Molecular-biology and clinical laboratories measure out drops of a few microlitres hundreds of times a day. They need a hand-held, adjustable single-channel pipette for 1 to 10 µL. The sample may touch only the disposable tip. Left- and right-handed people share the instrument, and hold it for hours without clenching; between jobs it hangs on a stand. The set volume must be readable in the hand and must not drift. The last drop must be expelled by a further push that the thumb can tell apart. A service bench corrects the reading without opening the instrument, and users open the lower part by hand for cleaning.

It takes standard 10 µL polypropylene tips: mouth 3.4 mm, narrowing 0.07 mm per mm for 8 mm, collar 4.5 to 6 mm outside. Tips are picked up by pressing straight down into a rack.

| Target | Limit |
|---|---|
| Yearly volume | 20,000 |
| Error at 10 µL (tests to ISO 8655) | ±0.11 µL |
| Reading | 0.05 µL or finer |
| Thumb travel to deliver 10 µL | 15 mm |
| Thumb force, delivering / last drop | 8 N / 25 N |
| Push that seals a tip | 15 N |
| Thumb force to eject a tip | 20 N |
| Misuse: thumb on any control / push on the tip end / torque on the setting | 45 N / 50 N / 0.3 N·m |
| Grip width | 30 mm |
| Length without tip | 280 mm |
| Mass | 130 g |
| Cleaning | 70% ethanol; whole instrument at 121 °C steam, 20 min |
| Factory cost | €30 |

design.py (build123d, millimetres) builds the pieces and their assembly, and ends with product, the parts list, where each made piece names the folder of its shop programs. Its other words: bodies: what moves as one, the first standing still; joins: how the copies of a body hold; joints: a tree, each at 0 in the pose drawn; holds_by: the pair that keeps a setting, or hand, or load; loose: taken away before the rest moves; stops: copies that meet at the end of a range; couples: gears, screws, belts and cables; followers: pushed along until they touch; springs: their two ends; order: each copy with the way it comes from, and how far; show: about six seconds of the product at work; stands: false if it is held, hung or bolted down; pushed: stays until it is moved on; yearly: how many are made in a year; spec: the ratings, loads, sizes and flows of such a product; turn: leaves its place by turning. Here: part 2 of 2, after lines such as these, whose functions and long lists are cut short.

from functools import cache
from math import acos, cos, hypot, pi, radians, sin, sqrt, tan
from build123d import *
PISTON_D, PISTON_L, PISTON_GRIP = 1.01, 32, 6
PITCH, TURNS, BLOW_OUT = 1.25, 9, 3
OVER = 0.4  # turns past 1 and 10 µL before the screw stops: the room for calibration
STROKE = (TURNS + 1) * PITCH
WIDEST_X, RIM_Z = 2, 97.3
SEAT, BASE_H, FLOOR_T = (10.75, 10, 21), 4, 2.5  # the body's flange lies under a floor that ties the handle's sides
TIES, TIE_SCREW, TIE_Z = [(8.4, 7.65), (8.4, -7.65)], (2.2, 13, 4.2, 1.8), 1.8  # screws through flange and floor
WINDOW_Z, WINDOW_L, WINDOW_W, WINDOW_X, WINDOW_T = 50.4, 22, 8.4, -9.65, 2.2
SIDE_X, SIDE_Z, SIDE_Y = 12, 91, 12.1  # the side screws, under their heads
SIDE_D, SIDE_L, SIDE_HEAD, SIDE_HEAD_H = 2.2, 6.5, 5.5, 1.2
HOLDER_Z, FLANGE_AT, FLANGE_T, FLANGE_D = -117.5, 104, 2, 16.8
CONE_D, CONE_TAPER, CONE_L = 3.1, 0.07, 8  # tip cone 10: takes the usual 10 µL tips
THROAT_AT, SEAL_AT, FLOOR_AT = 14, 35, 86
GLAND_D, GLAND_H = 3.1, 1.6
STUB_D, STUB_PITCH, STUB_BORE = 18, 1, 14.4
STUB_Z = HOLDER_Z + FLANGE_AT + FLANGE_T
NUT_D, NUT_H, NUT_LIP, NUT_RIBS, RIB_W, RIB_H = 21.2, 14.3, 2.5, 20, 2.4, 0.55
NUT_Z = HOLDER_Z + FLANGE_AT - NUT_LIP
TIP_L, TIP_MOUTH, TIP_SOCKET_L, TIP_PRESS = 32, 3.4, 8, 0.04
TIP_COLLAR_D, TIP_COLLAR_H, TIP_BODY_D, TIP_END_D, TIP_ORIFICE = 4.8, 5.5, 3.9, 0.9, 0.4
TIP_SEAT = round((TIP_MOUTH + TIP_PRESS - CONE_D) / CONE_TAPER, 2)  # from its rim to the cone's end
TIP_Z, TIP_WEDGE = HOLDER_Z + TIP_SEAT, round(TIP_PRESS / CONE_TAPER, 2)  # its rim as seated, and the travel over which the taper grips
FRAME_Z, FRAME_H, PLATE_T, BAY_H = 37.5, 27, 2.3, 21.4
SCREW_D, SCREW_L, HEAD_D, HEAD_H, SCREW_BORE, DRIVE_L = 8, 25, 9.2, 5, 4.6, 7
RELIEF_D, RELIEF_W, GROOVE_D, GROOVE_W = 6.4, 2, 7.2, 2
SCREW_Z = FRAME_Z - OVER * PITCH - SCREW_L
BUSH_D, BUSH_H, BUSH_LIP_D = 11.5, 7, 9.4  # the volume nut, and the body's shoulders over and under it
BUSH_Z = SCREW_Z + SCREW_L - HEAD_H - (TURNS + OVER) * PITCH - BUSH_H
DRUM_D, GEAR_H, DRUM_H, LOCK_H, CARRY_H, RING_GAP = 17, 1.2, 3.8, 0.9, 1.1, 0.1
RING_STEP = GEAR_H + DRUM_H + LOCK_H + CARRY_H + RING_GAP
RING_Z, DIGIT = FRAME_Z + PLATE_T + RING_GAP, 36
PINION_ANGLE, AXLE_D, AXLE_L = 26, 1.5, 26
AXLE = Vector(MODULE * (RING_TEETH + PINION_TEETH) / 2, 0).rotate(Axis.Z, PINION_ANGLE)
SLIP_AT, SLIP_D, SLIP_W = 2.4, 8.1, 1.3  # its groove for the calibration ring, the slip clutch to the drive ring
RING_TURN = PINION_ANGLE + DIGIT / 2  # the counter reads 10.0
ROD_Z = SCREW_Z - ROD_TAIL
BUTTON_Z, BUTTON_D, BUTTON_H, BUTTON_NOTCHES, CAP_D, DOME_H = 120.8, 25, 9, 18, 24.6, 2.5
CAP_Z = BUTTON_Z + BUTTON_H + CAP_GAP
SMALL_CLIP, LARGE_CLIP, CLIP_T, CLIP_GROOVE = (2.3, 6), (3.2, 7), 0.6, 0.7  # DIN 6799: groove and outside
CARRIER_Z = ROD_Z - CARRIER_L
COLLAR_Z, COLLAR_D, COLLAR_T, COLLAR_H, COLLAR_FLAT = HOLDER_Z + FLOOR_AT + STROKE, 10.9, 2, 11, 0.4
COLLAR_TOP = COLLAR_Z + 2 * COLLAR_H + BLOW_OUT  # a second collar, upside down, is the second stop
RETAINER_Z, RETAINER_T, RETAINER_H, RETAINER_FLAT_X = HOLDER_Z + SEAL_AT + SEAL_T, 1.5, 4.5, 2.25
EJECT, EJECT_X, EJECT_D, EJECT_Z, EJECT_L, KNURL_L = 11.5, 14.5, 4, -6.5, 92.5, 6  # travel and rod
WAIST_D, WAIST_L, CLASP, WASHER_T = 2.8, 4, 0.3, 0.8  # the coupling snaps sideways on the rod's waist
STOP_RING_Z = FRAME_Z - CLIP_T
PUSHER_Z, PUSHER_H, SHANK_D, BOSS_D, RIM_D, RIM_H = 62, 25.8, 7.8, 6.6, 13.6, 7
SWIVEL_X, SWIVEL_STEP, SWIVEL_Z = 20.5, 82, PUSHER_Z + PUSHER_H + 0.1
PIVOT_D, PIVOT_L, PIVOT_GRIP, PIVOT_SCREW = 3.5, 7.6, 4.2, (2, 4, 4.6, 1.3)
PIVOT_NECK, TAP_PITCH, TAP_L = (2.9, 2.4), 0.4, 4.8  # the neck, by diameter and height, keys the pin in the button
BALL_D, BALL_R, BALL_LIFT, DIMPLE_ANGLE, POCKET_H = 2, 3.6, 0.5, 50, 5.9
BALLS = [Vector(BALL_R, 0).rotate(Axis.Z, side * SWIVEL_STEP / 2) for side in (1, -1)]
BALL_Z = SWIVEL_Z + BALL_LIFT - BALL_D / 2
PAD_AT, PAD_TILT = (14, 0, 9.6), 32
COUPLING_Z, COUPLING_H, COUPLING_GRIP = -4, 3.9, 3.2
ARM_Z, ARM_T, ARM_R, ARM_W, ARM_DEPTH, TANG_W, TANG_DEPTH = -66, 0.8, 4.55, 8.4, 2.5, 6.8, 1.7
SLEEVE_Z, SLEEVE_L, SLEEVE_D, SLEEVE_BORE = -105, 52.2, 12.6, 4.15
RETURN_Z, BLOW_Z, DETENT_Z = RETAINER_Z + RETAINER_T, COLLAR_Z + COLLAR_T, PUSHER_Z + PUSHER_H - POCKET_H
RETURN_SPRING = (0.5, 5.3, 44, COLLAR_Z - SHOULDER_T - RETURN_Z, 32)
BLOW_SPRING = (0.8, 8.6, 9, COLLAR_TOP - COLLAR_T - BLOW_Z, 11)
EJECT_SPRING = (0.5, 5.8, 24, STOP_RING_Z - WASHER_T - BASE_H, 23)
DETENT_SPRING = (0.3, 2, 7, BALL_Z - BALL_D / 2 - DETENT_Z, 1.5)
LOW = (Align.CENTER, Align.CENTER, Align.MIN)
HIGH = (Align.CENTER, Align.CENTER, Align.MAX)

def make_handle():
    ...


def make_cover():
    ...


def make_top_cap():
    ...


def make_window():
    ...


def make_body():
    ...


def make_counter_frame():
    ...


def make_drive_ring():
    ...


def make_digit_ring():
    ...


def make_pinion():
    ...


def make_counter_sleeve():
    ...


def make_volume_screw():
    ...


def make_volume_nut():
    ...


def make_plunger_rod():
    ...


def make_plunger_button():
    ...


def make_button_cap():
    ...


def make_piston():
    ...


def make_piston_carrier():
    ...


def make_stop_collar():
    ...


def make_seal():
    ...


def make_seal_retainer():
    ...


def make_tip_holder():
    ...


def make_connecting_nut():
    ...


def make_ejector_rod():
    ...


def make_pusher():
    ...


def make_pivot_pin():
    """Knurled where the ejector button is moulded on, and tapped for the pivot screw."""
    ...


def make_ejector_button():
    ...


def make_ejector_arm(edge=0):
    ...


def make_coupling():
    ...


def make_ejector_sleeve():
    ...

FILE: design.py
def spring(sizes):
    """A coil spring as a tube of its fitted length."""
    wire, outer, _, length, _ = sizes
    with BuildPart() as part:
        Cylinder(outer / 2, length, align=LOW)
        Cylinder(outer / 2 - wire, length, align=LOW, mode=Mode.SUBTRACT)
    return part.part


def make_return_spring():
    return spring(RETURN_SPRING)


def make_blow_out_spring():
    return spring(BLOW_SPRING)


def make_ejector_spring():
    return spring(EJECT_SPRING)


def make_detent_spring():
    return spring(DETENT_SPRING)


# Bought parts: threads and knurls are plain, E-clips are C-shaped, and rubber rings are drawn unsqueezed
def e_clip(groove, outer, thickness=CLIP_T):
    with BuildPart() as part:
        with BuildSketch():
            Circle(outer / 2)
            Circle(groove / 2, mode=Mode.SUBTRACT)
            Rectangle(outer, 0.9 * groove, align=(Align.MIN, Align.CENTER), mode=Mode.SUBTRACT)
        extrude(amount=thickness)
    return part.part


def screw(d, length, head, head_h, drive):
    with BuildPart() as part:
        Cylinder(head / 2, head_h, align=LOW)
        fillet(edges().sort_by(Axis.Z)[-1], head_h / 2 if drive == "cross" else 0.2)
        Cylinder(d / 2, length, align=HIGH)
        with BuildSketch(Plane.XY.offset(head_h)):
            if drive == "two holes":
                with PolarLocations(0.3 * head, 2):
                    Circle(0.55)
            else:
                with PolarLocations(0, 2, 0, 180):
                    Rectangle(0.55 * head, 0.6)
        extrude(amount=-0.6 * head_h, mode=Mode.SUBTRACT)
    return part.part


def make_washer():
    with BuildPart() as part:
        Cylinder(4.5, WASHER_T, align=LOW)
        Cylinder(2.15, WASHER_T, align=LOW, mode=Mode.SUBTRACT)
    return part.part


def make_axle():
    with BuildPart() as part:
        Cylinder(AXLE_D / 2, AXLE_L, align=LOW)
        chamfer(edges().filter_by(GeomType.CIRCLE), 0.15)
    return part.part


def make_tip():
    """The disposable tip, hanging from its rim."""
    socket = (TIP_MOUTH - CONE_TAPER * TIP_SOCKET_L) / 2
    with BuildPart() as part:
        with BuildSketch(Plane.XZ):
            Polygon((TIP_MOUTH / 2, 0), (socket, -TIP_SOCKET_L), (TIP_ORIFICE / 2, -TIP_L), (TIP_END_D / 2, -TIP_L), (TIP_BODY_D / 2, -TIP_COLLAR_H),
                    (TIP_COLLAR_D / 2, -TIP_COLLAR_H), (TIP_COLLAR_D / 2, 0), align=None)
        revolve(axis=Axis.Z)
    return part.part


POSE = Pos(-HOLDER_Z, 0, 28.5) * Rot(0, 90, 0)


def place(z, x=0, y=0, turn=0):
    return POSE * Pos(x, y, z) * Rot(0, 0, turn)


def at(z, x=0, y=0):
    return [round(v, 3) for v in place(z, x, y).position]


def way(z, x=0, y=0):
    return [round(v, 5) for v in place(z, x, y).position - POSE.position]


if __name__ == "__main__":
    digit_ring, pinion, collar = make_digit_ring(), make_pinion(), make_stop_collar()
    small_clip, ball, detent_spring = e_clip(*SMALL_CLIP), Sphere(BALL_D / 2), make_detent_spring()
    side_screw, body_screw = screw(SIDE_D, SIDE_L, SIDE_HEAD, SIDE_HEAD_H, "two holes"), screw(*TIE_SCREW, "cross")
    assembly = Compound(children=[
        place(0) * make_handle(),  # Handle-1
        place(0) * make_cover(),  # Cover-1
        place(RIM_Z) * make_top_cap(),  # Top cap-1
        *[place(SIDE_Z, SIDE_X, side * SIDE_Y) * Rot(-90 * side, 0, 0) * side_screw for side in (-1, 1)],  # Side screw
        place(WINDOW_Z, WINDOW_X) * Rot(0, -90, 0) * make_window(),  # Window-1
        place(0) * make_body(),  # Body-1
        place(FRAME_Z) * make_counter_frame(),  # Counter frame-1
        *[place(TIE_Z, x, y) * Rot(180, 0, 0) * body_screw for x, y in TIES],  # Body screw
        place(RING_Z) * make_counter_sleeve(),  # Counter sleeve-1
        place(RING_Z + SLIP_AT) * Torus(4.5, 0.5),  # Calibration ring-1
        place(RING_Z, turn=RING_TURN) * make_drive_ring(),  # Drive ring-1
        *[place(RING_Z + (k + 1) * RING_STEP, turn=RING_TURN + k * DIGIT) * digit_ring for k in range(2)],  # Digit ring
        *[place(RING_Z + k * RING_STEP + GEAR_H + DRUM_H + RING_GAP, AXLE.X, AXLE.Y, PINION_ANGLE) * pinion for k in range(2)],  # Pinion
        place(FRAME_Z, AXLE.X, AXLE.Y) * make_axle(),  # Pinion axle-1
        place(BUSH_Z) * make_volume_nut(),  # Volume nut-1
        place(SCREW_Z) * make_volume_screw(),  # Volume screw-1
        place(SCREW_Z + SCREW_L - HEAD_H / 2) * Torus(4.25, 0.75),  # Friction ring-1
        place(ROD_Z) * make_plunger_rod(),  # Plunger rod-1
        place(SCREW_Z - CLIP_T) * small_clip,  # Rod clip-1
        place(BUTTON_Z) * make_plunger_button(),  # Plunger button-1
        place(CAP_Z) * make_button_cap(),  # Button cap-1
        place(CARRIER_Z) * make_piston_carrier(),  # Piston carrier-1
        place(CARRIER_Z + PISTON_GRIP - PISTON_L) * make_piston(),  # Piston-1
        place(COLLAR_Z) * collar,  # Stop collar-1
        place(COLLAR_TOP) * Rot(180, 0, 0) * collar,  # Stop collar-2
        place(COLLAR_TOP) * small_clip,  # Collar clip-1
        place(BLOW_Z) * make_blow_out_spring(),  # Blow-out spring-1
        place(RETURN_Z) * make_return_spring(),  # Return spring-1
        place(RETAINER_Z) * make_seal_retainer(),  # Seal retainer-1
        place(RETAINER_Z) * make_seal(),  # Seal-1
        place(HOLDER_Z + SEAL_AT - GLAND_H / 2) * Torus(1.25, 0.5),  # O-ring-1
        place(HOLDER_Z) * make_tip_holder(),  # Tip holder-1
        place(NUT_Z) * make_connecting_nut(),  # Connecting nut-1
        place(EJECT_Z, EJECT_X) * make_ejector_rod(),  # Ejector rod-1
        place(BASE_H, EJECT_X) * make_ejector_spring(),  # Ejector spring-1
        place(STOP_RING_Z - WASHER_T, EJECT_X) * make_washer(),  # Washer-1
        place(STOP_RING_Z, EJECT_X, turn=180) * e_clip(*LARGE_CLIP),  # Stop ring-1
        place(PUSHER_Z, SWIVEL_X) * make_pusher(),  # Pusher-1
        place(SWIVEL_Z, SWIVEL_X, turn=-SWIVEL_STEP) * make_ejector_button(),  # Ejector button-1
        place(SWIVEL_Z - PIVOT_L, SWIVEL_X) * make_pivot_pin(),  # Pivot pin-1
        place(SWIVEL_Z - PIVOT_L, SWIVEL_X) * Rot(180, 0, 0) * screw(*PIVOT_SCREW, "cross"),  # Pivot screw-1
        *[place(DETENT_Z, SWIVEL_X + b.X, b.Y) * detent_spring for b in BALLS],  # Detent spring
        *[place(BALL_Z, SWIVEL_X + b.X, b.Y) * ball for b in BALLS],  # Detent ball
        place(COUPLING_Z, EJECT_X) * make_coupling(),  # Coupling-1
        place(ARM_Z) * make_ejector_arm(),  # Ejector arm-1
        place(SLEEVE_Z) * make_ejector_sleeve(),  # Ejector sleeve-1
        place(TIP_Z) * make_tip(),  # Tip-1
    ])


UP, DOWN, BACK = way(1), way(-1), way(0, 1)
WHITE, BLACK, STEEL = "#f2f2f2 plastic", "#1b1b1e plastic", "stainless steel"
PAD_TOP = at(SWIVEL_Z + PAD_AT[2] + 2, SWIVEL_X + PAD_AT[0] * cos(radians(SWIVEL_STEP)), -PAD_AT[0] * sin(radians(SWIVEL_STEP)))
DIAL = [round(-360 * (TURNS + OVER)), round(360 * OVER)]
BUTTON_TOP = at(CAP_Z + DOME_H)
TIP_GRIP = ["Tip-1", "Tip holder-1"]
TIP_REACH = round(SLEEVE_Z - TIP_Z, 2)  # the ejector's free travel to the tip's rim
DETENTS = list(zip((1, 2), ("detent", "second detent"), ("ball", "second ball"), BALLS))


def made(name, material, finish, **more):
    return {name: {"folder": name.lower().replace(" ", "_").replace("-", "_"), "material": material, "finish": finish, **more}}


def bought(name, what, material="stainless steel 304", finish=STEEL, **more):
    return {name: {"bought": what, "material": material, "finish": finish, **more}}


def thread(male, d, pitch, z0, z1):
    return [{"male": male, "d": d, "pitch": pitch, "from": [0, 0, z0], "to": [0, 0, z1]}]


def put(*copies, come=UP, travel=30):
    return {"put": list(copies), "from": come, "travel": travel}


def hinge(name, x=0, y=0):
    return {"name": name, "type": "hinge", "on": "frame", "moves": name, "at": at(RING_Z, x, y), "axis": UP}


def seats(copy, sizes, z, lower, upper, x=0, y=0):
    return {"copy": copy, "from": [lower, at(z, x, y)], "to": [upper, at(z + sizes[3], x, y)]}


def act(name, joint, start, end, grip, point, by, curve):
    return {"act": name, "joint": joint, "from": start, "to": end, "grip": grip, "at": point, "hold": "Handle-1", "by": by, "curve": curve, "source": "worked"}


product = {
    "name": "Adjustable single-channel pipette, 1 to 10 µL",
    "yearly": 20000,
    "stands": False,
    "pieces": {
        **made("Handle", "PVDF", WHITE), **made("Cover", "PP", WHITE), **made("Top cap", "PVDF", WHITE), **made("Window", "PC", "clear"),
        **made("Body", "PP-GF30", BLACK, threads=thread(True, STUB_D, STUB_PITCH, STUB_Z, -0.5)),
        **made("Counter frame", "PP-GF30", BLACK), **made("Counter sleeve", "PEI", BLACK),
        **made("Drive ring", "PP-GF30", WHITE), **made("Digit ring", "PP-GF30", WHITE), **made("Pinion", "PEEK", "#c9b99b plastic"),
        **made("Volume nut", "brass C360", "nickel", threads=thread(False, SCREW_D, PITCH, 0, BUSH_H)),
        **made("Volume screw", "stainless steel 303", STEEL, threads=thread(True, SCREW_D, PITCH, 0, SCREW_L - HEAD_H - RELIEF_W)),
        **made("Plunger rod", "stainless steel 303", STEEL), **made("Plunger button", "PVDF", BLACK), **made("Button cap", "PP", "#e3202e plastic"),
        **made("Piston", "stainless steel 316", STEEL), **made("Piston carrier", "PPS-GF40", BLACK), **made("Stop collar", "PPS-GF40", BLACK),
        **made("Seal", "PTFE", WHITE), **made("Seal retainer", "PPS-GF40", BLACK), **made("Tip holder", "PVDF", WHITE),
        **made("Connecting nut", "PP-GF30", "#e8e8e6 plastic", threads=thread(False, STUB_D, STUB_PITCH, NUT_LIP + 2, NUT_H)),
        **made("Ejector rod", "stainless steel 303", STEEL),
        **made("Pivot pin", "stainless steel 303", STEEL, threads=thread(False, PIVOT_SCREW[0], TAP_PITCH, 0, TAP_L)),
        **made("Pusher", "PP-GF30", BLACK), **made("Ejector button", "PPS-GF40", BLACK), **made("Coupling", "PVDF", BLACK),
        **made("Ejector arm", "stainless steel 304", STEEL), **made("Ejector sleeve", "PP", WHITE),
        **made("Return spring", "stainless steel 304", STEEL), **made("Blow-out spring", "stainless steel 304", STEEL),
        **made("Ejector spring", "stainless steel 304", STEEL), **made("Detent spring", "stainless steel 304", STEEL),
        **bought("Side screw", "two-hole screw for plastics 2.2 x 6.5, A2", threads=thread(True, SIDE_D, -1, 0, -SIDE_L)),
        **bought("Pivot screw", "flange-head screw M2 x 4 with locking patch, A2", threads=thread(True, PIVOT_SCREW[0], TAP_PITCH, 0, -PIVOT_SCREW[1])),
        **bought("Body screw", "TAPPING 2.2x13", finish="blackened steel"),
        **bought("Washer", "ISO7089 M4"), **bought("Pinion axle", "knurled hinge pin 1.5 x 26, A2"),
        **bought("Rod clip", "DIN6799 2.3"), **bought("Collar clip", "DIN6799 2.3"), **bought("Stop ring", "DIN6799 3.2"),
        **bought("Detent ball", "BALL 2"), **bought("Calibration ring", "ORING 8x1", "rubber FKM", "black rubber"),
        **bought("Friction ring", "ORING 7x1.5", "rubber FKM", "black rubber"), **bought("O-ring", "ORING 1.5x1", "rubber FKM", "black rubber"),
        **bought("Tip", "pipette tip 10 µL", "PP medical", "clear", prop=True),
    },
    "bodies": {
        "frame": ["Handle-1"],
        "screw": ["Volume screw-1", "Friction ring-1"],
        "plunger": ["Plunger rod-1", "Rod clip-1", "Plunger button-1"], "cap": ["Button cap-1"],
        # the two springs only bear on the carrier and its collars
        "piston": ["Piston carrier-1", "Piston-1", "Stop collar-2", "Collar clip-1", "Return spring-1", "Blow-out spring-1"],
        "collar": ["Stop collar-1"],
        "tenths": ["Counter sleeve-1", "Calibration ring-1"], "drive ring": ["Drive ring-1"],
        "lower pinion": ["Pinion-1"], "units": ["Digit ring-1"], "upper pinion": ["Pinion-2"], "tens": ["Digit ring-2"],
        "ejector": ["Ejector rod-1", "Stop ring-1", "Washer-1", "Pusher-1", "Coupling-1", "Ejector arm-1", "Ejector sleeve-1"],
        "thumb pad": ["Ejector button-1", "Pivot pin-1", "Pivot screw-1"],
        "ball": ["Detent ball-1"], "second ball": ["Detent ball-2"],
        "tip": ["Tip-1"],
    },
    "joins": [
        ["Cover-1", "Body-1", "snap"], ["Cover-1", "Counter frame-1", "snap"], ["Top cap-1", "Handle-1", "press"],
        ["Window-1", "Handle-1", "press"], ["Counter frame-1", "Body-1", "press"],
        ["Body-1", "Volume nut-1", "overmould"], ["Pinion axle-1", "Counter frame-1", "press"],
        ["Plunger button-1", "Plunger rod-1", "press"], ["Button cap-1", "Plunger button-1", "snap"],
        ["Rod clip-1", "Plunger rod-1", "snap"], ["Collar clip-1", "Piston carrier-1", "snap"], ["Piston carrier-1", "Piston-1", "overmould"],
        ["Stop ring-1", "Ejector rod-1", "snap"], ["Pusher-1", "Ejector rod-1", "press"], ["Ejector button-1", "Pivot pin-1", "overmould"],
        ["Coupling-1", "Ejector rod-1", "snap"], ["Coupling-1", "Ejector arm-1", "overmould"], ["Ejector sleeve-1", "Ejector arm-1", "snap"],
    ],
    "joints": [
        {"name": "volume", "type": "screw", "on": "frame", "moves": "screw", "at": at(BUSH_Z), "axis": UP, "pitch": PITCH, "range": DIAL,
         "holds_by": ["Friction ring-1", "Body-1"]},
        # the plunger's range is that at 10 µL: it shortens by one pitch for each turn of the screw
        {"name": "plunger", "type": "slide", "on": "screw", "moves": "plunger", "at": at(FRAME_Z), "axis": DOWN, "range": [0, STROKE + BLOW_OUT]},
        {"name": "cap", "type": "hinge", "on": "plunger", "moves": "cap", "at": at(CAP_Z), "axis": UP},
        {"name": "piston", "type": "slide", "on": "frame", "moves": "piston", "at": at(CARRIER_Z), "axis": DOWN, "range": [-OVER * PITCH, STROKE + BLOW_OUT]},
        {"name": "blow-out", "type": "slide", "on": "piston", "moves": "collar", "at": at(COLLAR_Z), "axis": UP, "range": [0, BLOW_OUT]},
        hinge("tenths"), hinge("lower pinion", AXLE.X, AXLE.Y), hinge("units"), hinge("upper pinion", AXLE.X, AXLE.Y), hinge("tens"),
        {"name": "calibration", "type": "hinge", "on": "tenths", "moves": "drive ring", "at": at(RING_Z), "axis": UP,
         "holds_by": ["Calibration ring-1", "Drive ring-1"]},
        {"name": "eject", "type": "slide", "on": "frame", "moves": "ejector", "at": at(FRAME_Z, EJECT_X), "axis": DOWN, "range": [0, EJECT]},
        {"name": "swivel", "type": "hinge", "on": "ejector", "moves": "thumb pad", "at": at(SWIVEL_Z, SWIVEL_X), "axis": UP, "range": [0, 2 * SWIVEL_STEP],
         "holds_by": ["Detent ball-1", "Ejector button-1"]},
        *[{"name": name, "type": "slide", "on": "ejector", "moves": body, "at": at(BALL_Z, SWIVEL_X + b.X, b.Y), "axis": DOWN, "range": [0, BALL_LIFT + 0.1]}
          for _, name, body, b in DETENTS],
        {"name": "tip", "type": "slide", "on": "frame", "moves": "tip", "at": at(TIP_Z), "axis": DOWN, "range": [0, TIP_SEAT], "loose": True,
         "holds_by": TIP_GRIP},
    ],
    "stops": [
        {"joint": "volume", "at": DIAL[1], "between": ["Volume screw-1", "Counter frame-1"]},
        {"joint": "volume", "at": DIAL[0], "between": ["Volume screw-1", "Volume nut-1"]},
        {"joint": "plunger", "at": 0, "between": ["Rod clip-1", "Volume screw-1"]},
        {"joint": "blow-out", "at": 0, "between": ["Piston carrier-1", "Stop collar-1"]},
        {"joint": "blow-out", "at": BLOW_OUT, "between": ["Stop collar-2", "Stop collar-1"]},
        {"joint": "eject", "at": 0, "between": ["Stop ring-1", "Counter frame-1"]},
        {"joint": "eject", "at": EJECT, "between": ["Pusher-1", "Counter frame-1"]},
    ],
    "couples": [
        {"follows": "tenths", "drive": "volume", "ratio": 1, "between": ["Counter sleeve-1", "Volume screw-1"]},
    ],
    "followers": [
        {"joint": "piston", "between": ["Piston carrier-1", "Plunger rod-1"], "toward": -1},
        {"joint": "blow-out", "between": ["Stop collar-1", "Tip holder-1"], "toward": -1},
        # each pinion is always in mesh with the ring above it, and the ring below locks it between carries
        {"joint": "lower pinion", "between": ["Pinion-1", "Drive ring-1"], "pushed": True},
        {"joint": "units", "between": ["Digit ring-1", "Pinion-1"], "pushed": True},
        {"joint": "upper pinion", "between": ["Pinion-2", "Digit ring-1"], "pushed": True},
        {"joint": "tens", "between": ["Digit ring-2", "Pinion-2"], "pushed": True},
        *[{"joint": name, "between": [f"Detent ball-{k}", "Ejector button-1"], "toward": -1} for k, name, _, _ in DETENTS],
        {"joint": "tip", "between": ["Tip-1", "Ejector sleeve-1"], "pushed": True},
    ],
    "springs": [
        seats("Return spring-1", RETURN_SPRING, RETURN_Z, "frame", "piston"), seats("Blow-out spring-1", BLOW_SPRING, BLOW_Z, "collar", "piston"),
        seats("Ejector spring-1", EJECT_SPRING, BASE_H, "frame", "ejector", EJECT_X),
        *[seats(f"Detent spring-{k}", DETENT_SPRING, DETENT_Z, "ejector", body, SWIVEL_X + b.X, b.Y) for k, _, body, b in DETENTS],
    ],
    "order": [
        {"group": "screw", "steps": [
            {"put": ["Volume screw-1"]}, put("Friction ring-1"), put("Plunger rod-1", travel=60), put("Rod clip-1", come=way(0, -1))]},
        {"group": "mechanism", "steps": [{"put": ["Volume nut-1"]}, put("Body-1", travel=50), put("@screw", travel=40)]},  # the body is moulded on
        {"group": "sleeve", "steps": [{"put": ["Counter sleeve-1"]}, put("Calibration ring-1", come=DOWN)]},
        {"group": "counter", "steps": [
            {"put": ["Counter frame-1"]}, put("Drive ring-1", come=way(0, -1)), put("Digit ring-1", come=way(0, -1)), put("Digit ring-2", come=way(0, -1)),
            put("@sleeve", travel=60), put("Pinion-1", "Pinion-2", come=way(0, *tuple(AXLE.normalized())[:2])), put("Pinion axle-1", travel=60)]},
        {"group": "thumb pad", "steps": [{"put": ["Pivot pin-1"]}, put("Ejector button-1")]},  # moulded on
        {"group": "pusher", "steps": [
            {"put": ["Pusher-1"]}, put("Detent spring-1", "Detent spring-2"), put("Detent ball-1", "Detent ball-2"), put("@thumb pad"),
            put("Pivot screw-1", come=DOWN, travel=40), put("Ejector rod-1", come=DOWN, travel=40)]},
        {"group": "piston", "steps": [
            {"put": ["Piston-1"]}, put("Piston carrier-1"),  # moulded on
            put("Stop collar-1", travel=40), put("Blow-out spring-1", travel=40), put("Stop collar-2"), put("Collar clip-1", come=way(0, -1))]},
        {"group": "seal", "steps": [{"put": ["Seal-1"]}, put("O-ring-1", come=DOWN)]},
        {"group": "lower part", "steps": [
            {"put": ["Tip holder-1"]}, put("@seal", travel=90), put("Seal retainer-1", travel=90), put("Return spring-1", travel=90), put("@piston", travel=90)]},
        {"group": "arm", "steps": [{"put": ["Ejector arm-1"]}, put("Coupling-1"), put("Ejector sleeve-1", come=DOWN)]},  # the coupling is moulded on
        {"put": ["Handle-1"]}, put("Window-1", come=BACK, travel=50), put("@counter", travel=110), put("@mechanism", come=DOWN, travel=140),
        put("Body screw-1", "Body screw-2", come=DOWN),
        put("Ejector spring-1", come=BACK), put("Washer-1", come=BACK), put("@pusher", travel=120), put("Stop ring-1", come=BACK),
        put("Cover-1", come=BACK), put("Top cap-1", travel=50), put("Side screw-1", come=way(0, 0, -1)), put("Side screw-2", come=way(0, 0, 1)),
        put("Plunger button-1"), put("Button cap-1"),
        put("@lower part", come=DOWN, travel=40), put("Connecting nut-1", come=DOWN, travel=130),
        {**put("@arm", come=DOWN, travel=130), "turn": {"at": at(COUPLING_Z), "axis": UP, "angle": -35}},
        put("Tip-1", come=DOWN),
    ],
    "show": [
        {"move": {"plunger": STROKE}, "seconds": 0.7}, {"move": {"plunger": 0}, "seconds": 0.8}, {"move": {"plunger": STROKE + BLOW_OUT}, "seconds": 0.9},
        {"move": {"plunger": 0}, "seconds": 0.5}, {"move": {"swivel": SWIVEL_STEP}, "seconds": 0.5},
        {"move": {"eject": TIP_REACH}, "seconds": 0.3}, {"move": {"eject": EJECT}, "seconds": 0.6, "steady": True},
        {"move": {"eject": 0}, "seconds": 0.4}, {"move": {"volume": -DIGIT}, "seconds": 0.6}, {"move": {"volume": -1800}, "seconds": 1.6},
    ],
    "spec": {
        "size": [250, None, None],
        "grams": 110,
        "mates": [["Tip holder-1", "tip cone 10"]],
        "wetted": ["Tip holder-1", "Seal-1", "Piston-1", "O-ring-1"],  # only vapour reaches them, and the liquid stays in the tip
        "meets": ["water", "ethanol", "autoclave"],
        "range_c": [4, 121],
        "flows": [{"of": "air", "bar": 0.05, "in": at(HOLDER_Z + 0.5), "out": at(HOLDER_Z + THROAT_AT + 2), "bore": 1}],  # ends blind at the seal
        "work": [{"drive": "plunger", "by": "finger", "out": "piston", "travel": STROKE + BLOW_OUT, "newtons": 0.5}],
        "loads": [{"on": "Tip holder-1", "newtons": 50, "way": UP, "at": at(HOLDER_Z)}, {"joint": "plunger", "newtons": 45},
                  {"joint": "eject", "newtons": 45}, {"joint": "volume", "newton_metres": 0.3}],
        "acts": [
            act("swing the ejector button", "swivel", 0, SWIVEL_STEP, "Ejector button-1", PAD_TOP,
                ["Detent spring-1", "Detent spring-2", ["Detent ball-1", "Ejector button-1"], ["Detent ball-2", "Ejector button-1"]],
                [[0, 0], [1, 3.5], [3, 3.6], [14, 0.6], [68, 0.6], [78, -0.8], [SWIVEL_STEP, 0]]),
            act("volume dial", "volume", 0, -360 * TURNS, "Plunger button-1", at(BUTTON_Z + BUTTON_H - 1.5, BUTTON_D / 2),
                [["Friction ring-1", "Body-1"], ["Volume screw-1", "Volume nut-1"], "Return spring-1"], [[0, 0], [-5, 30], [-20, 24], [-360 * TURNS, 25]]),
            act("tip on", "tip", TIP_SEAT, 0, "Tip-1", at(TIP_Z - TIP_COLLAR_H / 2, TIP_COLLAR_D / 2), [TIP_GRIP],
                [[TIP_SEAT, 0], [TIP_WEDGE, 0], [0, 34]]),  # a rack bears the tip's collar while the hand pushes the handle
            act("plunger first stop", "plunger", 0, STROKE, "Button cap-1", BUTTON_TOP, ["Return spring-1", ["Seal-1", "Piston-1"]], [[0, 0], [0.1, 4.5], [STROKE, 5.9]]),
            act("draw liquid", "plunger", STROKE, 0, "Button cap-1", BUTTON_TOP, ["Return spring-1", ["Seal-1", "Piston-1"]], [[STROKE, -4.1], [0, -2.7]]),
            act("dispense", "plunger", 0, STROKE, "Button cap-1", BUTTON_TOP, ["Return spring-1", ["Seal-1", "Piston-1"]], [[0, 0], [0.1, 4.5], [STROKE, 5.9]]),
            act("plunger blow-out", "plunger", STROKE, STROKE + BLOW_OUT, "Button cap-1", BUTTON_TOP, ["Return spring-1", "Blow-out spring-1", ["Seal-1", "Piston-1"]],
                [[STROKE, 5.9], [STROKE + 0.1, 15.2], [STROKE + BLOW_OUT, 18]]),
            act("tip eject", "eject", 0, EJECT, "Ejector button-1", PAD_TOP, ["Ejector spring-1", TIP_GRIP],
                [[0, 0], [0.1, 3.9], [TIP_REACH - 0.1, 5.3], [TIP_REACH + 0.1, 26], [TIP_REACH + TIP_WEDGE / 2, 16],
                 [TIP_REACH + TIP_WEDGE, 5.5], [EJECT, 6.1]]),
        ],
    },
}
